Hand-over note, balcony range

The customer sells outdoor furniture to people in flats. Their balconies are too narrow for a table on legs, so they want a folding balcony railing table with a woven top to go with their woven chairs. It hangs on the railing and carries drinks, a book or a plant. They plan 20,000 a year.

**What it must fit**
- Level handrails 10 to 120 mm wide and 40 mm deep.
- Vertical balusters under the middle of the rail, never wider than the rail. Those under rails wider than 80 mm are 38 mm thick. The gaps between balusters are up to 100 mm.
- The top must stand level on all of these railings.

**What they ask for**
- A top at least 500 mm wide and 350 mm deep.
- No more than 500 mm into the balcony in use, and 80 mm when folded, both from the rail's near face. People squeeze past, so no corners at hip height.
- 20 kg in the middle of the top, or at the middle of its front edge when somebody leans there. Nothing may stay bent after 1.5 times that.
- Height against the rail adjustable by at least 40 mm.
- Under 4 kg, as one person lifts it over the rail and takes it indoors for the winter.
- Hanging, folding and lifting off by hand. One key for the first set-up is accepted.
- A knee or a gust that lifts the top must not leave it to drop.
- Rain and sun from spring to autumn.

**Who makes it**
A garden furniture maker with tube, sheet and bar work, presses, welding, machining, plastics moulding and coating. Its suppliers cover castings, extrusions, timber, glass, textiles, weaving materials and standard hardware.

---

**1. Load cases**

I take 20 kg as 200 N, so the proof load is 300 N. The program's loads are for 222 N, which lies between the two. The worst specified place is the front edge, 405 mm from the hinge. All sums below use 300 N there, shared equally by two sides, unless they say otherwise.

**2. Getting the moment into the railing**

- A clamp on the rail alone would have to hold 300 × 427 = 128,000 N mm over a rail 40 mm deep, which is 3.2 kN.
- I hang a U-shaped frame from two hooks instead and let its bottom bar lean on the balusters. The couple then works over 408 mm: 314 N in all, or 157 N at each jaw. With the hooks at their lowest setting it is 179 N, or 194 N if the rail bears only at its lower edge.
- The uprights are 425 mm apart. The bottom bar is straight for 315 mm, so it meets at least two balusters at a pitch of up to 138 mm.

**3. Rails from 10 to 120 mm**

- A screw spindle with 1 mm pitch would need 110 turns between the extremes. A sliding jaw under the hook's arm needs one turn of a knob to free it.
- The arm has one slot, 122 mm between its end centres. With the jaw's tapped hole 35 mm from the rail, it takes 8 to 130 mm; the widest rail needs 124 where the frame leans 7.6°. Beside the slot the arm sees 194 N × 42 mm / 36 mm³ = about 230 MPa, against 355.
- Short slots with webs between them would need the knob taken off for very different rails. A knob unscrewed too far on the railing would let its jaw fall, and could fall after it, onto people below. A spring pin through the tip of the knob's bolt therefore stops it after four turns, and knob and jaw stay on the hook.
- Hook and jaw are 20 × 4 mm S355 strip. The hook's leg is weakest at the upper screw: 157 N × 67 mm / 37 mm³ = about 280 MPa, against 355. S235 would yield, and so would 3 mm strip.

**4. A height that cannot slip**

A clamped slot alone would carry the weight by friction. Each hook therefore has three tapped holes, 25 mm apart, and a screw through the upright carries the weight in shear. It ends flush with the hook's rail face. A second screw, in a slot, keeps the leg upright.

**5. Propping and levelling the top**

- A stop at the hinge, 16 mm from its axis, would see 60,750 / 16 = 3.8 kN a side. A brace pivoted 98 mm below the hinge brings the horizontal force down to 620 N.
- The brace is a U of 16 × 1.2 mm tube. Its crossbar sits in the corners of two catches under the top, and load pushes it further in.
- The frame leans in where balusters are set back. At the 120 mm rail and the lowest hook setting that is 45 mm over 338 mm, or 7.6°. The catches slide 14 mm in slots and raise the top by 0 to 8.6°, without steps.
- At the steepest setting each catch takes 690 N. Its bend sees 690 × 10 / 43 = 160 MPa, against 235 for S235.

**6. Folding, and the knee from below**

- Lifting the top by 10° carries the catches' tips over the crossbar. The brace then swings down between the uprights and the top folds onto the frame.
- Wave washers under the brace's lock nuts hold it up by friction. I estimate 1,300 N mm of drag, against 390 from its own weight. If the top is knocked up, the catches drop over the crossbar again.

**7. A half-round top**

- A rectangle has hip-height corners. It also lets a load stand 305 mm out and 405 mm forward, which puts 1.2 times the load on one side.
- The half round measures 610 × 400 mm over the weave. A rolled bow, a rear bar and two ribs carry it.
- Frame and top share 20 × 20 × 1 mm galvanised tube. A 1.5 mm wall would add about 0.9 kg over 3.4 m and break the mass limit.
- The ribs stand 118 mm from the middle. This puts the catches at the outer ends of the brace's straight crossbar, where they bend it least.
- The weave is HDPE strand, 7.5 × 1 mm, with warps about 24 mm apart.

**8. Making 20,000 a year**

- *Frame and brace:* sawn tube, two bends each, then all holes in one jig so that the pivots line up. Bend radii are 55 and 65 mm.
- *Top frame:* bow rolled, bar and ribs sawn, all MIG welded. Vents and drains face down.
- *Clevises:* 1.5 mm sheet from a progressive die, with 0.4 mm play a side for welding and coating.
- *Hooks, jaws, catches:* strip cropped and folded, with the slots of hooks and catches pierced first. Hooks and jaws are then drilled and tapped, and their threads masked for the powder. All get zinc under powder.
- *Knobs:* PA6 moulded round a cross-drilled flange bolt, so the clamp is steel on steel.
- *Plugs:* moulded LDPE, with a cross hole for the hinge bolt.
- *Weave:* wound and woven by hand on the coated frame.

**9. Bought parts**

- M6 furniture bolts, 16, 25, 40 and 50 mm long, all with a 4 mm key; M6 × 16 flange bolts with a 2 mm cross hole, and 2 × 10 mm stainless spring pins for it.
- Lock nuts, washers, wave washers and 2 mm nylon spacers.
- M6 rivet nuts, because a 1 mm wall holds only one turn of thread.
- Wicker strand by the coil.

**10. Order of assembly**

1. Weld and coat the top frame. Set its rivet nuts, plug the rear bar, weave, and screw on the catches.
2. Set the frame's two rivet nuts and plug the uprights.
3. Bolt in the brace. Run its nuts up only until the wave washers stand 0.7 mm high; tighter would crush the uprights.
4. Lower the clevises over the uprights, add spacers and bolt the hinge.
5. Screw on the hooks, then hold up each jaw and screw in its knob. Press the spring pin through the tip of the knob's bolt, below the jaw.

**11. Check against the brief**

| Target | Verdict |
|---|---|
| Top 500 × 350 mm | Met: 610 × 400 |
| 500 mm into the balcony | Met: about 420, and a few more where the frame leans |
| 80 mm folded | Met: 55 hanging plumb, about 65 at worst |
| No corners at hip height | Met: half-round front |
| Rails 10 to 120 mm | Met: 8 to 130 |
| Level top | Not met on every railing: 8.6° is available for the 7.6° needed, but balusters almost flush with the rail can foul the lower hook screws |
| 20 kg, and 1.5 times that | Hook and catch stay below yield by the sums above; brace, both frames and weave to be tested, the frames once their steel has a guaranteed yield, as the brace's has |
| 40 mm of height | Met: 50, in three steps |
| Under 4 kg | Met: aimed at 3.2 kg; the pieces add up to about 3.5 kg |
| By hand, one key for set-up | Met: knobs by hand, 4 mm key for height and level |
| Knee or gust | To be tested: the drag is an estimate. Nothing grips under the rail, so the gust that would lift the whole table off it is still to be worked out, and a hold-down added if that can occur |
| Rain and sun | To be tested |

**Weak spots**

- The brace relies on its stiff corners and on the uprights, which stop its ends from spreading. I estimate 160 MPa and want a yield of at least 220. DX51D, as in the frame, guarantees none, so the brace's tube is S250GD, with 250.
- A load on the rim in front of one hook puts about 1.6 times the front-edge share on that side. The hook stands 20 kg there, but not 1.5 times that.
- Folded, the catches' tips stand 8 mm behind the frame. A baluster right behind one stops the top about 2° short.
- The heads of the lower hook screws stand 3.5 mm proud. Where balusters are almost flush with the rail, the table must be hung so that none stands behind a hook. Some railings don't allow that, such as 40 mm balusters at a pitch of 94 mm. To fit those, the lower screws must end flush, as the height screws do, and the bottom bar needs 4 mm pads to reach as far back as the hooks' legs; neither is in the model yet.
- A sharp-edged rail rides on the hook's 8 mm inside radius. There are no pads to protect the rail.
- Only friction holds a jaw along its slot. With a coefficient of 0.15 on two faces, 194 N takes about 650 N from the knob. On a 10 mm rail a loose jaw can slide 120 mm, and the top then tips forward. Both knobs must be tight before anything is put on it. A forgotten knob remains an open hazard: arm and jaw need a positive lock that engages by itself, even with the knob loose, before release.
- It needs balusters or a panel behind the bottom bar.

design.py (build123d, millimetres) builds the pieces and their assembly, and ends with product, the parts list, where each made piece names the folder of its shop programs. Its other words: bodies: what moves as one, the first standing still; joins: how the copies of a body hold; joints: a tree, each at 0 in the pose drawn; after: joints that move first; holds_by: the pair that keeps a setting, or hand, or load; flexible: thin and springy; order: each copy with the way it comes from, and how far; show: about six seconds of the product at work; stands: false if it is held, hung or bolted down; mounted: what a wall, door or bench holds; set: formed after fitting; comes_out: pulls right out; in_place: wound, tied or threaded where it sits; carries: the load of its use; yearly: how many are made in a year; spec: the ratings, loads, sizes and flows of such a product.

FILE: design.py
"""Folding balcony railing table with a woven top. The railing side is -y; y = 0 is the middle of the frame."""
from math import asin, cos, degrees, radians, sin, sqrt, tan

from build123d import *


# Square tube of the frame and the top, and round tube of the brace, all welded from galvanised strip
TUBE, WALL, TUBE_R = 20, 1, 2
BRACE_D, BRACE_WALL = 16, 1.2
FRAME_R, BRACE_R = 55, 65
VENT_D = 4  # drain and vent holes

# Plug of the square tubes
PLUG_HEAD, PLUG_EDGE_R, PLUG_L, PLUG_SEAT, PLUG_WALL, PLUG_TIGHT = 1.5, 1, 14, 3, 1.5, 0.08

# Frame
UPRIGHT_X = 212.5
BRACE_Z, HINGE_Z, FRAME_H = 263, 361, 369
SCREW_Z = 274
HEIGHT_SCREW_Z = 351  # this screw comes through the upright from the front and ends flush with the hook's face on the rail
M6, M6_CLEAR = 6, 6.5
RIVNUT_HOLE = 9.2  # 9.0 once coated

# Bought hardware, all with the ISO M6 x 1 thread
HEAD_D, HEAD_H, HEAD_R, KEY, KEY_DEPTH, TIP_CHAMFER = 13, 2.5, 1.8, 4, 2.3, 0.6
WASHER_D, WASHER_BORE, WASHER_T, SPACER_T = 16, 6.4, 1, 2
WAVE_WASHER_D, WAVE_WASHER_T, WAVE_WASHER_GAP = 12, 0.5, 0.7  # 1.3 high when free; the nut is run up only to this gap, for about 300 N
RIVNUT_D, RIVNUT_L, RIVNUT_HEAD_D, RIVNUT_BULGE_D, RIVNUT_BULGE_T = 8.9, 11, 10, 12, 1.5
RIVNUT_BORE, RIVNUT_THREAD = 7, 8
HEX_AF, HEX_H, NUT_H, NUT_COLLAR_D = 10, 4, 6, 9.4
FLANGE_D, FLANGE_T, STUD_HEAD_H = 14.2, 1.1, 6.6
PIN_D, PIN_L, PIN_AT, PIN_TIGHT = 2, 10, 13.2, 0.02  # the stop pin, and how far below the stud's flange it lies
KNOB_TURNS = 4  # then the stop pin meets the jaw
HINGE_BOLT_L, BRACE_BOLT_L, SCREW_L, HEIGHT_SCREW_L, STUD_L = 40, 50, 16, 25, 16

# Hook and jaw; places along the arm count from the hook's face on the rail
STRIP_W, STRIP_T, STRIP_R = 20, 4, 8
END_RISE, END_CHAMFER = 5, 1.5  # the leg's round end; the arm's corners
SEAT_Z, HOOK_LEG, HOOK_ARM = 430, 190, 176
HEIGHTS = (0, -25, -50)  # the hook's settings, a tapped hole for each
LEG_SLOT_W, LEG_SLOT_END = 7, 167  # the lower end's centre, below the seat; the upper end stops the lowest setting
ARM_SLOT = (43, 165)  # end centres; one slot, so that the knob never has to come off
JAW_LEG, JAW_ARM = 120, 45
JAW_HOLE = 35
RAIL_W = 33  # as set; 8 to 130 in all

# Knob
KNOB_D, GRIP_H, KNOB_WALL, KNOB_EDGE_R = 32, 8, 2, 1.5
HUB_D, HUB_H = 19, 4
FLUTES, FLUTE_R, FLUTE_DEPTH = 8, 2.5, 1
CROWN_D, CROWN_H, CROWN_SLOPE = 26, 1.2, 30
DISH_D, DISH_DEPTH = 20, 2.4
POCKET_D, POCKET_R = 26, 1  # cored from below
DRAFT = 2

# Top
TOP_W, TOP_DEPTH, RIM_Z = 610, 400, 377  # RIM_Z: underside of the steel
RIM_Y = 10  # back of the steel; leaves room to lift the top at its steepest setting
RIB_X, VENT_IN = 118, 15  # the ribs, and how far a vent lies from a welded end
CLEVIS_T, CLEVIS_R, EYE_R = 1.5, 2, 8
CLEVIS_BACK, CHEEK_SLANT, CHEEK_STEP = 3.5, 30, (3, 9)  # the web's rear edge, behind the hinge; the cheek's outline
CLEVIS_PLAY = 0.4  # a side, before coating; the lock nut draws up what is left
CATCH_W, CATCH_H, CATCH_R, CATCH_RISE = 16, 32, 5, 2
CATCH_FOOT, CATCH_SCREWS = 90, (56, 76)  # the crossbar lands between the leg and the screws however far the top is lifted
CATCH_TRAVEL = 14
BRACE_L, BRACE_TAIL = 200, 12  # from the pivot to the crossbar and to the open end
BRACE_DRAIN_D = 3  # small, as it lies in the crossbar's outer fibre

# Wicker: the strand is bought by the coil; a stake is a length of it that is bent over the rim
STRAND_W, STRAND_T, RIDGES, RIDGE_H = 7.5, 1, 5, 0.2
ROW_PITCH, TURN_PITCH, STAKES, ROW_STEPS, SEAM = 8.3, 8, 72, 4, 0.1
STAKE_TUCK, SHOULDER_IN = 14, 1.6  # how far a stake reaches under the rim, and the top row lies in from its face
CORNER_R = 8  # of the two rear corners, seen from above
WAVE = 1.5  # how far a weft rises over a warp and dips under it
WEAVE_T = 2 * (STRAND_T + WAVE)

# Travel in degrees. The top lifts until its rear edge meets the hooks, and folds until it lies on the frame. The brace can be pulled
# out of the catches at FREE_LIFT above any setting; off the railing, it swings right through the frame to the hinge washers.
LIFT, FOLD, FREE_LIFT, BRACE_BACK = 23.5, -90.6, 10, -292.2

# Places that follow from the sizes
SIDES = (-1, 1)
RIM_R = TOP_W / 2 - WEAVE_T
BOW_Y = TOP_DEPTH - 2 * WEAVE_T - RIM_R
BOW_R = RIM_R - TUBE / 2
RIM_MID_Z = RIM_Z + TUBE / 2
WARP_OUT = 1.5 * STRAND_T + WAVE
WARP_Z = TUBE / 2 + WARP_OUT
STAKE_R = TUBE_R + WARP_OUT
CLEVIS_IN = TUBE + 2 * (SPACER_T + CLEVIS_PLAY)
CLEVIS_DROP = RIM_Z - HINGE_Z
CHEEK = CLEVIS_IN / 2 + CLEVIS_T
CLEVIS_FRONT = RIM_Y + TUBE
CHEEK_KNEE = CLEVIS_FRONT * tan(radians(CHEEK_SLANT)) - EYE_R / cos(radians(CHEEK_SLANT))
BRACE_IN = TUBE / 2 + SPACER_T + BRACE_D
BRACE_X = UPRIGHT_X - TUBE / 2 - SPACER_T - BRACE_D / 2
BAR_Z = RIM_Z - STRIP_T - BRACE_D / 2
BRACE_ANGLE = degrees(asin((BAR_Z - BRACE_Z) / BRACE_L))
BRACE_UP = LIFT + degrees(asin((BAR_Z - HINGE_Z + (HINGE_Z - BRACE_Z) * cos(radians(LIFT))) / BRACE_L)) - BRACE_ANGLE  # it meets the lifted top
CATCH_Y = BRACE_L * cos(radians(BRACE_ANGLE)) + BRACE_D / 2
CATCH_SLOT = (CATCH_SCREWS[0] - CATCH_TRAVEL, CATCH_SCREWS[1])
HOOK_Y = -TUBE / 2 - STRIP_T
HOOK_HOLES = [SEAT_Z + height - HEIGHT_SCREW_Z for height in HEIGHTS]
LEG_SLOT = (SEAT_Z + HEIGHTS[-1] - SCREW_Z, LEG_SLOT_END)
KNOB_AT = RAIL_W + JAW_HOLE
RIB_SHORT, RIB_LONG = (BOW_Y - TUBE + sqrt((RIM_R - TUBE) ** 2 - (RIB_X + s * TUBE / 2) ** 2) for s in (1, -1))
RIB_VENTS = (VENT_IN, RIB_SHORT - VENT_IN)
RIB_NUTS = [CATCH_Y - at - RIM_Y - TUBE for at in CATCH_SCREWS]
BOW_VENTS = [(-BOW_R, TUBE + VENT_IN), (0, BOW_Y + BOW_R), (BOW_R, TUBE + VENT_IN)]
HOOK_NUT_PLACES = [Pos(s * UPRIGHT_X, -TUBE / 2, SCREW_Z) * Rot(90, 0, 0) for s in SIDES]
CATCH_NUT_PLACES = [Pos(s * RIB_X, CATCH_Y - at, RIM_Z) * Rot(180, 0, 0) for s in SIDES for at in CATCH_SCREWS]
HEIGHT_SCREW_PLACES = [Pos(s * UPRIGHT_X, TUBE / 2, HEIGHT_SCREW_Z) * Rot(-90, 0, 0) for s in SIDES]


def square_tube(plane):
    with BuildSketch(plane) as section:
        RectangleRounded(TUBE, TUBE, TUBE_R)
        RectangleRounded(TUBE - 2 * WALL, TUBE - 2 * WALL, TUBE_R - WALL, mode=Mode.SUBTRACT)
    return section.sketch


def make_frame():
    with BuildPart() as frame:
        with BuildLine(Plane.XZ) as path:
            FilletPolyline((-UPRIGHT_X, FRAME_H), (-UPRIGHT_X, TUBE / 2), (UPRIGHT_X, TUBE / 2), (UPRIGHT_X, FRAME_H), radius=FRAME_R)
        sweep(square_tube(Plane((-UPRIGHT_X, 0, FRAME_H))), path.line)
        with Locations((0, 0, BRACE_Z), (0, 0, HINGE_Z)):
            Cylinder(M6_CLEAR / 2, TOP_W, rotation=(0, 90, 0), mode=Mode.SUBTRACT)
        with Locations((0, 0, HEIGHT_SCREW_Z)), GridLocations(2 * UPRIGHT_X, 0, 2, 1):
            Cylinder(M6_CLEAR / 2, 2 * TUBE, rotation=(90, 0, 0), mode=Mode.SUBTRACT)
        with Locations(*HOOK_NUT_PLACES):
            CounterSinkHole(RIVNUT_HOLE / 2, RIVNUT_HEAD_D / 2, TUBE / 4, 90)
        Cylinder(VENT_D / 2, TUBE / 2, mode=Mode.SUBTRACT)
    return frame.part


def make_brace():
    """Lies in XY, with its pivot on the x axis. Load presses its crossbar into the catches; it drains at its ends when up, and at its lowest point when it hangs."""
    with BuildPart() as brace:
        with BuildLine() as path:
            FilletPolyline((-BRACE_X, -BRACE_TAIL), (-BRACE_X, BRACE_L), (BRACE_X, BRACE_L), (BRACE_X, -BRACE_TAIL), radius=BRACE_R)
        with BuildSketch(Plane((-BRACE_X, -BRACE_TAIL, 0), z_dir=(0, 1, 0))):
            Circle(BRACE_D / 2)
            Circle(BRACE_D / 2 - BRACE_WALL, mode=Mode.SUBTRACT)
        sweep(path=path.line)
        Cylinder(M6_CLEAR / 2, TOP_W, rotation=(0, 90, 0), mode=Mode.SUBTRACT)
        with Locations((0, BRACE_L + BRACE_D / 2, 0)):
            Cylinder(BRACE_DRAIN_D / 2, BRACE_D / 2, rotation=(90, 0, 0), mode=Mode.SUBTRACT)
    return brace.part


def bent_strip(width, arm, leg, radius, rise):
    """An L of strip. Its inside corner is the x axis; the arm runs to -y, the leg to -z and ends in an arc."""
    with BuildPart() as strip:
        with BuildSketch(Plane.YZ) as side:
            Polygon((0, 0), (-arm, 0), (-arm, STRIP_T), (STRIP_T, STRIP_T), (STRIP_T, -leg), (0, -leg), align=None)
            fillet(side.vertices().sort_by_distance((0, 0, 0))[0], radius)
            fillet(side.vertices().sort_by_distance((STRIP_T, STRIP_T, 0))[0], radius + STRIP_T)
        extrude(amount=width / 2, both=True)
        chamfer(strip.edges().filter_by(Axis.Z).group_by(Axis.Y)[0], END_CHAMFER)
        with BuildSketch(Plane.XZ):
            with BuildLine():
                ThreePointArc((-width / 2, rise - leg), (0, -leg), (width / 2, rise - leg))
                Polyline((width / 2, rise - leg), (width / 2, -leg - rise), (-width / 2, -leg - rise), (-width / 2, rise - leg))
            make_face()
        extrude(amount=-STRIP_T, mode=Mode.SUBTRACT)
    return strip.part


def make_hook():
    """The arm lies on the handrail. The height screw in one of the tapped holes carries the table; the screw in the slot keeps the leg upright."""
    with BuildPart() as hook:
        add(bent_strip(STRIP_W, HOOK_ARM, HOOK_LEG, STRIP_R, END_RISE))
        with BuildSketch(Plane.XZ):
            with Locations((0, -sum(LEG_SLOT) / 2)):
                SlotCenterToCenter(LEG_SLOT[1] - LEG_SLOT[0], LEG_SLOT_W, rotation=90)
            with Locations(*[(0, -down) for down in HOOK_HOLES]):
                Circle(M6 / 2)
        extrude(amount=-STRIP_T, mode=Mode.SUBTRACT)
        with BuildSketch():
            with Locations((0, -sum(ARM_SLOT) / 2)):
                SlotCenterToCenter(ARM_SLOT[1] - ARM_SLOT[0], M6_CLEAR, rotation=90)
        extrude(amount=STRIP_T, mode=Mode.SUBTRACT)
    return hook.part


def make_jaw():
    """Its leg closes behind the handrail; the knob draws its arm up against the hook's."""
    with BuildPart() as jaw:
        add(bent_strip(STRIP_W, JAW_ARM - STRIP_T, JAW_LEG - STRIP_T, STRIP_R, END_RISE))
        with Locations((0, STRIP_T - JAW_HOLE, STRIP_T)):
            Hole(M6 / 2, STRIP_T)  # four turns of thread, which bear 9 kN against the knob's 2 kN at most
    return jaw.part


def make_catch():
    """The brace's crossbar sits in its inside corner. It slides along the rib to level the top where the frame leans in to the balusters;
    should its screws slip, the slot's end stops it with the top square to the frame."""
    with BuildPart() as catch:
        add(bent_strip(CATCH_W, CATCH_FOOT - STRIP_T, CATCH_H - STRIP_T, CATCH_R, CATCH_RISE))
        with BuildSketch():
            with Locations((0, -sum(CATCH_SLOT) / 2)):
                SlotCenterToCenter(CATCH_SLOT[1] - CATCH_SLOT[0], M6_CLEAR, rotation=90)
        extrude(amount=STRIP_T, mode=Mode.SUBTRACT)
    return catch.part


def bow_path():
    with BuildLine() as path:
        Line((BOW_R, TUBE), (BOW_R, BOW_Y))
        ThreePointArc((BOW_R, BOW_Y), (0, BOW_Y + BOW_R), (-BOW_R, BOW_Y))
        Line((-BOW_R, BOW_Y), (-BOW_R, TUBE))
    return path.wire()


def make_bow():
    path = bow_path()
    with BuildPart() as bow:
        sweep(square_tube(Plane((BOW_R, TUBE, 0), x_dir=(1, 0, 0), z_dir=(0, 1, 0))), path)
        with Locations(*[(x, y, -TUBE / 2) for x, y in BOW_VENTS]):
            Cylinder(VENT_D / 2, TUBE / 2, mode=Mode.SUBTRACT)
    return bow.part


def make_rear_bar():
    with BuildPart() as bar:
        extrude(square_tube(Plane.YZ), RIM_R, both=True)
    return bar.part


def make_rib():
    """The right one, mitred to the bow. All its holes are underneath, out of the rain."""
    with BuildPart() as rib:
        extrude(square_tube(Plane.XZ), -RIB_LONG)
        split(bisect_by=Plane((-TUBE / 2, RIB_LONG, 0), z_dir=(RIB_LONG - RIB_SHORT, TUBE, 0)), keep=Keep.BOTTOM)
        with Locations(*[(0, y, -TUBE / 2) for y in RIB_VENTS]):
            Cylinder(VENT_D / 2, TUBE / 2, mode=Mode.SUBTRACT)
        with Locations(*[Pos(0, y, -TUBE / 2) * Rot(180, 0, 0) for y in RIB_NUTS]):
            CounterSinkHole(RIVNUT_HOLE / 2, RIVNUT_HEAD_D / 2, TUBE / 4, 90)
    return rib.part


def make_left_rib():
    return mirror(make_rib(), Plane.YZ)


def make_plug():
    """Closes an upright, where the hinge bolt passes through it, or an end of the rear bar. Its head stands on z = 0."""
    bore = TUBE - 2 * WALL
    with BuildPart() as plug:
        with BuildSketch():
            RectangleRounded(TUBE, TUBE, TUBE_R)
        extrude(amount=PLUG_HEAD, taper=DRAFT)
        fillet(plug.edges().group_by(Axis.Z)[-1], PLUG_EDGE_R)
        with BuildSketch():
            RectangleRounded(bore + PLUG_TIGHT, bore + PLUG_TIGHT, TUBE_R - WALL + PLUG_TIGHT / 2)
        extrude(amount=-PLUG_SEAT)
        extrude(plug.faces().sort_by(Axis.Z)[0], PLUG_L - PLUG_SEAT, taper=DRAFT / 2)
        with BuildSketch():
            RectangleRounded(bore - 2 * PLUG_WALL, bore - 2 * PLUG_WALL, TUBE_R - WALL)
        extrude(amount=-PLUG_L, taper=-DRAFT / 4, mode=Mode.SUBTRACT)
        with Locations((0, 0, HINGE_Z - FRAME_H)):
            Cylinder(M6_CLEAR / 2, TUBE, rotation=(0, 90, 0), mode=Mode.SUBTRACT)
    return plug.part


def make_clevis():
    """Straddles an upright; the hinge is the x axis. If the top is forced up, its web meets the hook before the weave is crushed."""
    with BuildPart() as clevis:
        with BuildSketch(Plane.XZ.shift_origin((0, 0, CLEVIS_DROP - TUBE))):
            RectangleRounded(2 * CHEEK, 2 * TUBE, CLEVIS_R + CLEVIS_T)
            RectangleRounded(CLEVIS_IN, 2 * (TUBE - CLEVIS_T), CLEVIS_R, mode=Mode.SUBTRACT)
        extrude(amount=CLEVIS_FRONT, both=True)
        with BuildSketch(Plane.YZ):
            Polygon((-EYE_R, 0), (EYE_R * sin(radians(CHEEK_SLANT)), -EYE_R * cos(radians(CHEEK_SLANT))), (CLEVIS_FRONT, CHEEK_KNEE), (CLEVIS_FRONT, CLEVIS_DROP),
                    (-CLEVIS_BACK, CLEVIS_DROP), (-CLEVIS_BACK, CHEEK_STEP[1]), (-EYE_R, CHEEK_STEP[0]), align=None)
            Circle(EYE_R)
            Circle(M6_CLEAR / 2, mode=Mode.SUBTRACT)
        extrude(amount=TUBE, both=True, mode=Mode.INTERSECT)
    return clevis.part


def make_knob():
    """Stands on its hub. The stud's head is moulded in with its flange bare, so that the clamp is steel on steel."""
    top = HUB_H + GRIP_H
    with BuildPart() as knob:
        with BuildSketch(Plane.XY.offset(HUB_H)):
            Circle(KNOB_D / 2)
        extrude(amount=GRIP_H, taper=DRAFT)
        fillet(knob.edges().group_by(Axis.Z)[-1], KNOB_EDGE_R)
        with Locations((0, 0, HUB_H)), PolarLocations(KNOB_D / 2 + FLUTE_R - FLUTE_DEPTH, FLUTES, 180 / FLUTES):
            Cone(FLUTE_R, FLUTE_R + GRIP_H * tan(radians(DRAFT)), GRIP_H, align=(Align.CENTER, Align.CENTER, Align.MIN), mode=Mode.SUBTRACT)
        with BuildSketch(Plane.XY.offset(top)):
            Circle(CROWN_D / 2)
        extrude(amount=CROWN_H, taper=CROWN_SLOPE)
        with BuildSketch(Plane.XY.offset(top + CROWN_H)):
            Circle(DISH_D / 2)
        extrude(amount=-DISH_DEPTH, taper=CROWN_SLOPE, mode=Mode.SUBTRACT)
        with BuildSketch(Plane.XY.offset(HUB_H)):
            Circle(POCKET_D / 2)
        extrude(amount=GRIP_H - KNOB_WALL, taper=DRAFT, mode=Mode.SUBTRACT)
        with BuildSketch():
            Circle(HUB_D / 2)
        extrude(amount=top - KNOB_WALL, taper=-DRAFT / 2)
        fillet(knob.edges().filter_by_position(Axis.Z, top - KNOB_WALL - 0.1, top - KNOB_WALL + 0.1).filter_by(lambda e: e.is_closed), POCKET_R)
        add(make_stud(), mode=Mode.SUBTRACT)
    return knob.part


def make_stud():
    """Hexagon flange bolt DIN 6921 M6 x 16, with a cross hole for the stop pin."""
    with BuildPart() as stud:
        with BuildSketch():
            RegularPolygon(HEX_AF / 2, 6, major_radius=False)
        extrude(amount=STUD_HEAD_H)
        Cylinder(FLANGE_D / 2, FLANGE_T, align=(Align.CENTER, Align.CENTER, Align.MIN))
        Cylinder(M6 / 2, STUD_L, align=(Align.CENTER, Align.CENTER, Align.MAX))
        chamfer(stud.edges().sort_by(Axis.Z)[0], TIP_CHAMFER)
        with Locations((0, 0, -PIN_AT)):
            Cylinder(PIN_D / 2, 2 * M6, rotation=(0, 90, 0), mode=Mode.SUBTRACT)
    return stud.part


def make_stop_pin():
    """Spring pin along x, drawn solid. Below the jaw, it keeps the knob from being unscrewed right out."""
    with BuildPart() as pin:
        Cylinder((PIN_D + PIN_TIGHT) / 2, PIN_L, rotation=(0, 90, 0))
    return pin.part


def make_bolt(length):
    """Furniture connector bolt M6, with a flat round head and a hexagon socket."""
    with BuildPart() as bolt:
        Cylinder(HEAD_D / 2, HEAD_H, align=(Align.CENTER, Align.CENTER, Align.MIN))
        fillet(bolt.edges().sort_by(Axis.Z)[-1], HEAD_R)
        Cylinder(M6 / 2, length, align=(Align.CENTER, Align.CENTER, Align.MAX))
        chamfer(bolt.edges().sort_by(Axis.Z)[0], TIP_CHAMFER)
        with BuildSketch(Plane.XY.offset(HEAD_H)):
            RegularPolygon(KEY / 2, 6, major_radius=False)
        extrude(amount=-KEY_DEPTH, mode=Mode.SUBTRACT)
    return bolt.part


def make_lock_nut():
    """DIN 985 M6."""
    with BuildPart() as nut:
        with BuildSketch():
            RegularPolygon(HEX_AF / 2, 6, major_radius=False, rotation=30)
        extrude(amount=HEX_H)
        Cylinder(NUT_COLLAR_D / 2, NUT_H, align=(Align.CENTER, Align.CENTER, Align.MIN))
        fillet(nut.edges().sort_by(Axis.Z)[-1], 1)
        Hole(M6 / 2)
    return nut.part


def make_washer(thickness, diameter=WASHER_D):
    with BuildPart() as washer:
        Cylinder(diameter / 2, thickness, align=(Align.CENTER, Align.CENTER, Align.MIN))
        Hole(WASHER_BORE / 2)
    return washer.part


def make_rivet_nut():
    """M6 blind rivet nut as set; its small countersunk head is flush with z = 0, and it bulges behind the tube's wall."""
    down = (Align.CENTER, Align.CENTER, Align.MAX)
    with BuildPart() as nut:
        Cone(RIVNUT_D / 2, RIVNUT_HEAD_D / 2, (RIVNUT_HEAD_D - RIVNUT_D) / 2, align=down)
        Cylinder(RIVNUT_D / 2, RIVNUT_L, align=down)
        with Locations((0, 0, -WALL)):
            Cylinder(RIVNUT_BULGE_D / 2, RIVNUT_BULGE_T, align=down)
        CounterBoreHole(M6 / 2, RIVNUT_BORE / 2, RIVNUT_L - RIVNUT_THREAD)
    return nut.part


def strand_section(ridged=True):
    """The wicker strand across x, with its ridges toward +y."""
    w, t = STRAND_W / 2, STRAND_T / 2
    ridges = [(w - k * w / RIDGES, t if k % 2 else t - RIDGE_H) for k in range(2 * RIDGES + 1)]
    return Face(Wire.make_polygon([(-w, -t), (w, -t), *(ridges if ridged else [(w, t - RIDGE_H / 2), (-w, t - RIDGE_H / 2)])]))


def strand(path, ridged=True):
    """A length of strand along a path that starts with the ridges up."""
    with BuildPart() as part:
        sweep(Plane(path @ 0, x_dir=Axis.Z.direction.cross(path % 0), z_dir=path % 0) * strand_section(ridged), path)
    return part.part


def along(path, u):
    """A place on a level path, with x outward and z up."""
    return Plane(path @ u, x_dir=(path % u).cross(Axis.Z.direction), z_dir=(0, 0, 1)).location


def edge_path():
    """The D on which the stakes stand, from the middle of the rear edge round to there again."""
    r = RIM_R + WARP_OUT
    with BuildLine() as path:
        FilletPolyline((0, -WARP_OUT), (r, -WARP_OUT), (r, BOW_Y), radius=CORNER_R)
        ThreePointArc((r, BOW_Y), (0, BOW_Y + r), (-r, BOW_Y))
        FilletPolyline((-r, BOW_Y), (-r, -WARP_OUT), (-SEAM, -WARP_OUT), radius=CORNER_R)
    return path.wire()

def binding():
    """Close turns round the rim, which step round the ribs, the clevises and the corners."""
    h = (TUBE + STRAND_T) / 2
    with BuildLine(Plane.XZ) as ring:
        FilletPolyline((0, h), (h, h), (h, -h), (-h, -h), (-h, h), (-SEAM, h), radius=TUBE_R + STRAND_T / 2)
    turn, bow_turn = strand(ring.wire()), strand(ring.wire(), ridged=False)  # the ridges are left off round the bow
    turns = [Pos(s * RIB_X, TUBE + STRAND_W / 2) * turn for s in SIDES]
    marks = [RIB_X - TUBE / 2, RIB_X + TUBE / 2, UPRIGHT_X - CHEEK, UPRIGHT_X + CHEEK, RIM_R - TUBE]
    marks = sorted(s * x for s in SIDES for x in marks)
    for start, end in zip(marks[::2], marks[1::2]):
        count = round((end - start) / TURN_PITCH)
        turns += [Pos(start + (k + 0.5) * (end - start) / count, TUBE / 2) * Rot(0, 0, -90) * turn for k in range(count)]
    bow = bow_path()
    count = int(bow.length / ROW_PITCH)
    places = [along(bow, (k + 0.5) / count) for k in range(count)]
    return turns + [p * bow_turn for p in places if abs(abs((p * Pos(-h, 0)).position.X) - RIB_X) > h + STRAND_W / 2]

def edging(path):
    """Stakes bent over the rim, and three rows of weft that run round it, over one stake and under one."""
    low = -TUBE / 2 - 1.5 * STRAND_T
    with BuildLine(Plane.XZ) as hoop:
        FilletPolyline((-STAKE_R - TUBE_R, WARP_Z), (0, WARP_Z), (0, low), (-STAKE_TUCK, low), radius=STAKE_R)
    stake, section = strand(hoop.wire()), strand_section()
    places = [along(path, k / STAKES / ROW_STEPS) for k in range(STAKES * ROW_STEPS)]
    strands = [p * stake for p in places[::ROW_STEPS] if p.position.Y > 0 or abs(abs(p.position.X) - UPRIGHT_X) > CHEEK]
    arch = [Pos(0, -WAVE * cos(radians(180 * k / ROW_STEPS))) * section for k in range(2 * ROW_STEPS + 1)]
    for inset, z, lean, first in ((SHOULDER_IN, WARP_Z - SHOULDER_IN, 45, 0), (0, ROW_PITCH / 2, 90, 1), (0, -ROW_PITCH / 2, 90, 0)):
        seats = [p * Pos(-inset, 0, z) * Rot(90, 0, -lean) for p in places] * 2
        for under in range(first, STAKES, 2):
            with BuildPart() as span:
                loft([seat * face for seat, face in zip(seats[under * ROW_STEPS:], arch)])
            strands.append(span.part)
    return strands


def field(pitch):
    """Straight warps from rear to front, and wefts that wave through them, over one and under one."""
    n = int(RIM_R / pitch)
    with BuildPart() as inside:
        with BuildSketch():
            with Locations((0, BOW_Y)):
                Circle(RIM_R - TUBE_R)
                Rectangle(2 * (RIM_R - TUBE_R), BOW_Y, align=(Align.CENTER, Align.MAX))
            split(bisect_by=Plane.ZX.offset(TUBE_R))
        extrude(amount=TUBE)
    warp, wefts = strand(Line((0, 0, WARP_Z), (0, TOP_DEPTH, WARP_Z))), []
    for over in (1, -1):
        with BuildLine(Plane.XZ) as wave:
            for k in range(-n, n + 1):
                SagittaArc(((k - 0.5) * pitch, WARP_Z), ((k + 0.5) * pitch, WARP_Z), over * (-1) ** k * WAVE)
        wefts.append(strand(wave.wire()))
    strands = [Pos(k * pitch, 0) * warp for k in range(-n, n + 1)]
    strands += [Pos(0, TUBE_R + (k + 0.5) * ROW_PITCH) * wefts[k % 2] for k in range(int((BOW_Y + RIM_R) / ROW_PITCH))]
    return [s & inside.part for s in strands]


def make_wicker():
    """Wound and woven by hand on the coated top frame."""
    # The strands really run on round the rim, bear on each other and are stapled underneath; drawn as separate lengths without staples
    path = edge_path()
    return Compound([solid for s in binding() + edging(path) + field(path.length / STAKES) for solid in s.solids()])


def on_pivot(side, z, offset, way):
    """A place on a pivot's axis, so far outboard of an upright's middle; way = 1 turns the piece's z outboard."""
    return Pos(side * (UPRIGHT_X + offset), 0, z) * Rot(0, 90 * side * way, 0)


if __name__ == "__main__":
    hook, jaw, knob, stud, stop_pin = make_hook(), make_jaw(), make_knob(), make_stud(), make_stop_pin()
    clevis, catch, plug = make_clevis(), make_catch(), make_plug()
    hinge_bolt, brace_bolt, screw, height_screw = make_bolt(HINGE_BOLT_L), make_bolt(BRACE_BOLT_L), make_bolt(SCREW_L), make_bolt(HEIGHT_SCREW_L)
    washer, spacer, nut, rivet_nut = make_washer(WASHER_T), make_washer(SPACER_T), make_lock_nut(), make_rivet_nut()
    wave_washer = make_washer(WAVE_WASHER_T, WAVE_WASHER_D)  # drawn flat
    rim = Pos(0, RIM_Y, RIM_MID_Z)
    assembly = Compound(children=[
        Location() * make_frame(),  # Frame-1
        Pos(0, 0, BRACE_Z) * Rot(BRACE_ANGLE, 0, 0) * make_brace(),  # Brace-1
        rim * Pos(0, TUBE / 2) * make_rear_bar(),  # Rear bar-1
        rim * make_bow(),  # Bow-1
        rim * Pos(-RIB_X, TUBE) * make_left_rib(),  # Left rib-1
        rim * Pos(RIB_X, TUBE) * make_rib(),  # Rib-1
        *[Pos(s * UPRIGHT_X, 0, HINGE_Z) * clevis for s in SIDES],  # Clevis
        *[Pos(s * RIB_X, CATCH_Y, RIM_Z - STRIP_T) * catch for s in SIDES],  # Catch
        *[Pos(s * UPRIGHT_X, 0, FRAME_H) * plug for s in SIDES],  # Plug
        *[rim * Pos(s * RIM_R, TUBE / 2) * Rot(0, 90 * s, 0) * plug for s in SIDES],  # Plug
        rim * make_wicker(),  # Wicker-1
        *[Pos(s * UPRIGHT_X, HOOK_Y, SEAT_Z) * hook for s in SIDES],  # Hook
        *[Pos(s * UPRIGHT_X, HOOK_Y - RAIL_W - STRIP_T, SEAT_Z - STRIP_T) * jaw for s in SIDES],  # Jaw
        *[Pos(s * UPRIGHT_X, HOOK_Y - KNOB_AT, SEAT_Z + STRIP_T) * knob for s in SIDES],  # Knob
        *[Pos(s * UPRIGHT_X, HOOK_Y - KNOB_AT, SEAT_Z + STRIP_T) * stud for s in SIDES],  # Stud
        *[Pos(s * UPRIGHT_X, HOOK_Y - KNOB_AT, SEAT_Z + STRIP_T - PIN_AT) * stop_pin for s in SIDES],  # Stop pin
        *[place * rivet_nut for place in HOOK_NUT_PLACES + CATCH_NUT_PLACES],  # Rivet nut
        *[place * Pos(0, 0, STRIP_T) * washer for place in HOOK_NUT_PLACES + CATCH_NUT_PLACES],  # Washer
        *[place * Pos(0, 0, STRIP_T + WASHER_T) * screw for place in HOOK_NUT_PLACES],  # Hook screw
        *[place * Pos(0, 0, STRIP_T + WASHER_T) * screw for place in CATCH_NUT_PLACES],  # Catch screw
        *[place * washer for place in HEIGHT_SCREW_PLACES],  # Washer
        *[place * Pos(0, 0, WASHER_T) * height_screw for place in HEIGHT_SCREW_PLACES],  # Height screw
        *[on_pivot(s, BRACE_Z, at, way) * washer for s in SIDES for at, way in ((TUBE / 2, 1), (-BRACE_IN, -1))],  # Washer
        *[on_pivot(s, BRACE_Z, -TUBE / 2, -1) * spacer for s in SIDES],  # Spacer
        *[on_pivot(s, BRACE_Z, TUBE / 2 + WASHER_T, 1) * brace_bolt for s in SIDES],  # Brace bolt
        *[on_pivot(s, BRACE_Z, -BRACE_IN - WASHER_T, -1) * wave_washer for s in SIDES],  # Wave washer
        *[on_pivot(s, BRACE_Z, -BRACE_IN - WASHER_T - WAVE_WASHER_GAP, -1) * nut for s in SIDES],  # Lock nut
        *[on_pivot(s, HINGE_Z, way * CHEEK, way) * washer for s in SIDES for way in (1, -1)],  # Washer
        *[on_pivot(s, HINGE_Z, way * TUBE / 2, way) * spacer for s in SIDES for way in (1, -1)],  # Spacer
        *[on_pivot(s, HINGE_Z, CHEEK + WASHER_T, 1) * hinge_bolt for s in SIDES],  # Hinge bolt
        *[on_pivot(s, HINGE_Z, -CHEEK - WASHER_T, -1) * nut for s in SIDES],  # Lock nut
    ])


def made(folder, material, finish="#1c1c1f paint"):  # "paint" is black powder over zinc
    return {"folder": folder, "material": material, "finish": finish}


def thread(male, start, end):
    return {"male": male, "d": M6, "pitch": 1, "from": start, "to": end}


def bolt(length):  # "blackened steel" is black zinc plate, here and on nuts and washers
    return {"bought": f"furniture connector bolt M6x{length}, flat socket head, black zinc", "material": "bolt steel 23MnB4", "finish": "blackened steel",
            "threads": [thread(True, [0, 0, 0], [0, 0, -length])]}


def copies(name, *numbers):
    return [f"{name}-{n}" for n in numbers]


SWING = -90 - BRACE_ANGLE  # the brace hangs in the plane of the frame
SCREW_OUT = 360 * (HEIGHT_SCREW_L + 1)
X, Y, Z = [1, 0, 0], [0, 1, 0], [0, 0, 1]
CLAMPS = ((1, "left", -1), (2, "right", 1))
RIBS = ["Left rib-1", "Rib-1"]
GALVANISED = "galvanised steel DX51D"

product = {
    "name": "Folding balcony railing table",
    "yearly": 20000,
    "pieces": {
        "Frame": made("frame", GALVANISED),
        "Brace": made("brace", "galvanised steel S250GD"),  # DX51D has no guaranteed yield
        "Rear bar": made("rear_bar", GALVANISED),
        "Bow": made("bow", GALVANISED),
        "Rib": made("rib", GALVANISED),
        "Left rib": made("left_rib", GALVANISED),
        "Clevis": made("clevis", GALVANISED),
        "Catch": made("catch", "mild steel S235"),
        "Hook": {**made("hook", "structural steel S355"), "threads": [thread(False, [0, STRIP_T, -down], [0, 0, -down]) for down in HOOK_HOLES]},
        "Jaw": {**made("jaw", "structural steel S355"), "threads": [thread(False, [0, STRIP_T - JAW_HOLE, STRIP_T], [0, STRIP_T - JAW_HOLE, 0])]},
        "Knob": made("knob", "PA6", "#2a2a2e plastic"),
        "Plug": made("plug", "LDPE", "black plastic"),
        "Wicker": {"bought": "resin wicker strand, ribbed band 7.5 x 1 from the coil", "material": "HDPE", "finish": "#303035 plastic", "flexible": True},
        "Stud": {"bought": f"hexagon flange bolt DIN 6921 M6x{STUD_L}, zinc plated, cross-drilled", "material": "bolt steel 23MnB4", "finish": "zinc steel",
                 "threads": [thread(True, [0, 0, 0], [0, 0, -STUD_L])]},
        "Stop pin": {"bought": "slotted spring pin ISO 8752 2x10, stainless", "finish": "stainless steel"},
        "Hinge bolt": bolt(HINGE_BOLT_L),
        "Brace bolt": bolt(BRACE_BOLT_L),
        "Hook screw": bolt(SCREW_L),
        "Catch screw": bolt(SCREW_L),
        "Height screw": bolt(HEIGHT_SCREW_L),
        "Lock nut": {"bought": "nylon-insert lock nut DIN 985 M6, black zinc", "material": "cold-heading steel C10C", "finish": "blackened steel",
                     "threads": [thread(False, [0, 0, 0], [0, 0, NUT_H])]},
        "Washer": {"bought": "washer 6.4 x 16 x 1, black zinc", "material": "mild steel S235", "finish": "blackened steel"},
        "Wave washer": {"bought": "DIN137 M6", "finish": "stainless steel"},
        "Spacer": {"bought": "nylon washer 6.4 x 16 x 2", "material": "PA6", "finish": "black plastic"},
        "Rivet nut": {"bought": "blind rivet nut M6, small countersunk head, knurled, grip 0.5 to 3, zinc plated", "material": "cold-heading steel C10C",
                      "finish": "zinc steel", "set": True, "threads": [thread(False, [0, 0, RIVNUT_THREAD - RIVNUT_L], [0, 0, -RIVNUT_L])]},
    },
    "bodies": {
        "frame": ["Frame-1"],
        "top": ["Rear bar-1", "Bow-1", "Wicker-1", *RIBS, *copies("Clevis", 1, 2), *copies("Plug", 3, 4),
                *copies("Rivet nut", 3, 4, 5, 6), *copies("Washer", 3, 4, 5, 6), *copies("Catch screw", 1, 2, 3, 4)],
        "brace": ["Brace-1"],
        **{f"{side} catch": [f"Catch-{n}"] for n, side, s in CLAMPS},
        **{f"{side} hook": [f"Hook-{n}"] for n, side, s in CLAMPS},
        **{f"{side} screw": [f"Height screw-{n}"] for n, side, s in CLAMPS},
        **{f"{side} jaw": [f"Jaw-{n}"] for n, side, s in CLAMPS},
        **{f"{side} knob": [f"Knob-{n}", f"Stud-{n}", f"Stop pin-{n}"] for n, side, s in CLAMPS},
    },
    "joins": [
        ["Bow-1", "Rear bar-1", "weld"],  # MIG fillets throughout, dressed and touched up with zinc primer
        *[[rib, rim, "weld"] for rib in RIBS for rim in ("Rear bar-1", "Bow-1")],
        *[[clevis, "Rear bar-1", "weld"] for clevis in copies("Clevis", 1, 2)],
        ["Wicker-1", "Rear bar-1", "tie"], ["Wicker-1", "Bow-1", "tie"],
        *[[f"Plug-{n}", tube, "press"] for n, tube in enumerate(2 * ["Frame-1"] + 2 * ["Rear bar-1"], 1)],
        # Pulled up with a setting tool, the rivet nuts also swell to fill their holes
        *[[f"Rivet nut-{n}", tube, "stake"] for n, tube in enumerate(2 * ["Frame-1"] + 2 * RIBS[:1] + 2 * RIBS[1:], 1)],
        *[[f"Knob-{n}", f"Stud-{n}", "overmould"] for n in (1, 2)],
        *[[f"Stop pin-{n}", f"Stud-{n}", "press"] for n in (1, 2)],
    ],
    "joints": [
        {"name": "top", "type": "hinge", "on": "frame", "moves": "top", "at": [0, 0, HINGE_Z], "axis": X, "range": [FOLD, LIFT],
         "after": {"brace": SWING}, "holds_by": ["Catch-1", "Brace-1"]},
        # The wave washers' drag is three times the brace's weight: it stays up when the top is knocked or blown up, and the catches drop over it again
        {"name": "brace", "type": "hinge", "on": "frame", "moves": "brace", "at": [0, 0, BRACE_Z], "axis": X, "range": [BRACE_BACK, BRACE_UP],
         "after": {"top": LIFT}, "holds_by": ["Washer-10", "Brace-1"]},
        *[joint for n, side, s in CLAMPS for joint in (
            # The screws in the slots of catch and hook are slackened first, with a 4 mm key; they have no joints of their own
            {"name": f"{side} level", "type": "slide", "on": "top", "moves": f"{side} catch", "at": [s * RIB_X, CATCH_Y - CATCH_SCREWS[0], RIM_Z], "axis": Y,
             "range": [-CATCH_TRAVEL, 0], "after": {"top": FREE_LIFT}, "holds_by": [f"Washer-{2 * n + 1}", f"Catch-{n}"]},
            {"name": f"{side} screw", "type": "screw", "on": f"{side} hook", "moves": f"{side} screw", "at": [s * UPRIGHT_X, HOOK_Y, HEIGHT_SCREW_Z], "axis": Y,
             "pitch": 1, "range": [0, SCREW_OUT], "comes_out": True},
            {"name": f"{side} height", "type": "slide", "on": "frame", "moves": f"{side} hook", "at": [s * UPRIGHT_X, HOOK_Y, SCREW_Z], "axis": Z,
             "range": [SCREW_Z - SEAT_Z + end for end in LEG_SLOT], "after": {f"{side} screw": SCREW_OUT}, "holds_by": [f"Washer-{n}", f"Hook-{n}"]},
            # The slot takes every rail from 8 to 130. The stop pin keeps the knob in the jaw, and so both on the hook
            {"name": f"{side} jaw", "type": "slide", "on": f"{side} hook", "moves": f"{side} jaw", "at": [s * UPRIGHT_X, HOOK_Y - KNOB_AT, SEAT_Z], "axis": Y,
             "range": [KNOB_AT - ARM_SLOT[1], KNOB_AT - ARM_SLOT[0]], "after": {f"{side} knob": 360}, "holds_by": [f"Stud-{n}", f"Hook-{n}"]},
            {"name": f"{side} knob", "type": "screw", "on": f"{side} jaw", "moves": f"{side} knob", "at": [s * UPRIGHT_X, HOOK_Y - KNOB_AT, SEAT_Z], "axis": Z,
             "pitch": 1, "range": [0, 360 * KNOB_TURNS]})],
    ],
    "order": [
        {"put": ["Frame-1"]},
        {"put": copies("Rivet nut", 1, 2), "from": [0, -1, 0], "travel": 20},
        {"put": copies("Plug", 1, 2), "from": Z, "travel": 20},
        {"put": ["Brace-1"], "from": Y, "travel": 60},
        *[step for n, side, s in CLAMPS for step in (
            {"put": [f"Spacer-{n}"], "from": [0, -1, 0], "travel": 30},
            {"put": [f"Washer-{7 + 2 * n}"], "from": [s, 0, 0], "travel": 10},
            {"put": [f"Brace bolt-{n}"], "from": [s, 0, 0], "travel": 55},
            *[{"put": [copy], "from": [-s, 0, 0], "travel": 15} for copy in (f"Washer-{8 + 2 * n}", f"Wave washer-{n}", f"Lock nut-{n}")])],
        {"group": "top", "steps": [
            {"put": ["Rear bar-1"]},
            {"put": ["Bow-1"], "from": Y, "travel": 30},
            {"put": RIBS, "from": Z, "travel": 30},
            {"put": copies("Clevis", 1, 2), "from": [0, 0, -1], "travel": 30},
            {"put": copies("Rivet nut", 3, 4, 5, 6), "from": [0, 0, -1], "travel": 20},  # after the weldment is powder coated
            *[{"put": [f"Plug-{n + 2}"], "from": [s, 0, 0], "travel": 20} for n, side, s in CLAMPS],
            {"put": ["Wicker-1"], "in_place": "wound"},
            *[{"put": put, "from": [0, 0, -1], "travel": 20} for put in (copies("Catch", 1, 2), copies("Washer", 3, 4, 5, 6), copies("Catch screw", 1, 2, 3, 4))]]},
        {"put": ["@top"], "from": Z, "travel": 50},
        *[step for n, side, s in CLAMPS for step in (
            {"put": copies("Spacer", 1 + 2 * n, 2 + 2 * n), "from": [0, -1, 0], "travel": 30},
            {"put": [f"Washer-{11 + 2 * n}"], "from": [s, 0, 0], "travel": 10},
            {"put": [f"Hinge bolt-{n}"], "from": [s, 0, 0], "travel": 45},
            *[{"put": [copy], "from": [-s, 0, 0], "travel": 15} for copy in (f"Washer-{12 + 2 * n}", f"Lock nut-{n + 2}")])],
        *[{"put": copies(name, 1, 2), "from": [0, -1, 0], "travel": 20} for name in ("Hook", "Washer", "Hook screw")],
        *[{"put": put, "from": Y, "travel": 30} for put in (copies("Washer", 7, 8), copies("Height screw", 1, 2))],
        {"put": copies("Jaw", 1, 2), "from": [0, 0, -1], "travel": 20},
        *[step for n in (1, 2) for step in (
            # The knob is moulded round the stud's head, not pushed on
            {"group": f"knob {n}", "steps": [{"put": [f"Stud-{n}"]}, {"put": [f"Knob-{n}"], "from": Z, "travel": 15}]},
            {"put": [f"@knob {n}"], "from": Z, "travel": 20},
            {"put": [f"Stop pin-{n}"], "from": X, "travel": 15})],
    ],
    "show": [
        {"move": {"left knob": 360, "right knob": 360}, "seconds": 0.5},
        {"move": {"left jaw": 20, "right jaw": 20}, "seconds": 0.6},
        {"move": {"left knob": 0, "right knob": 0}, "seconds": 0.5},
        {"move": {"top": FREE_LIFT}, "seconds": 0.4},
        {"move": {"brace": SWING}, "seconds": 0.9},
        {"move": {"top": -90}, "seconds": 1.1},
        {"move": {"top": FREE_LIFT}, "seconds": 1.1},
        {"move": {"brace": 0}, "seconds": 0.9},
        {"move": {"top": 0}, "seconds": 0.4},
    ],
    "carries": [{"on": ["Wicker-1"], "newtons": 222}],
    "stands": False,
    # The frame leans on the balusters, and is taken as held there. The handrail bears up the hooks and pulls the jaws:
    # those forces stand under loads, for 222 N on the top's front edge and for one side
    "mounted": ["Frame-1"],
    "spec": {"size": [TOP_W, None, None], "grams": 3200,
             "loads": [{"on": "Hook-1", "newtons": 175, "way": [0, -120, 130], "at": [-UPRIGHT_X, HOOK_Y - STRIP_R, SEAT_Z]},
                       {"on": "Jaw-1", "newtons": 120, "way": [0, -1, 0], "at": [-UPRIGHT_X, HOOK_Y - RAIL_W, SEAT_Z - STRIP_T - STRIP_R]}]},
}
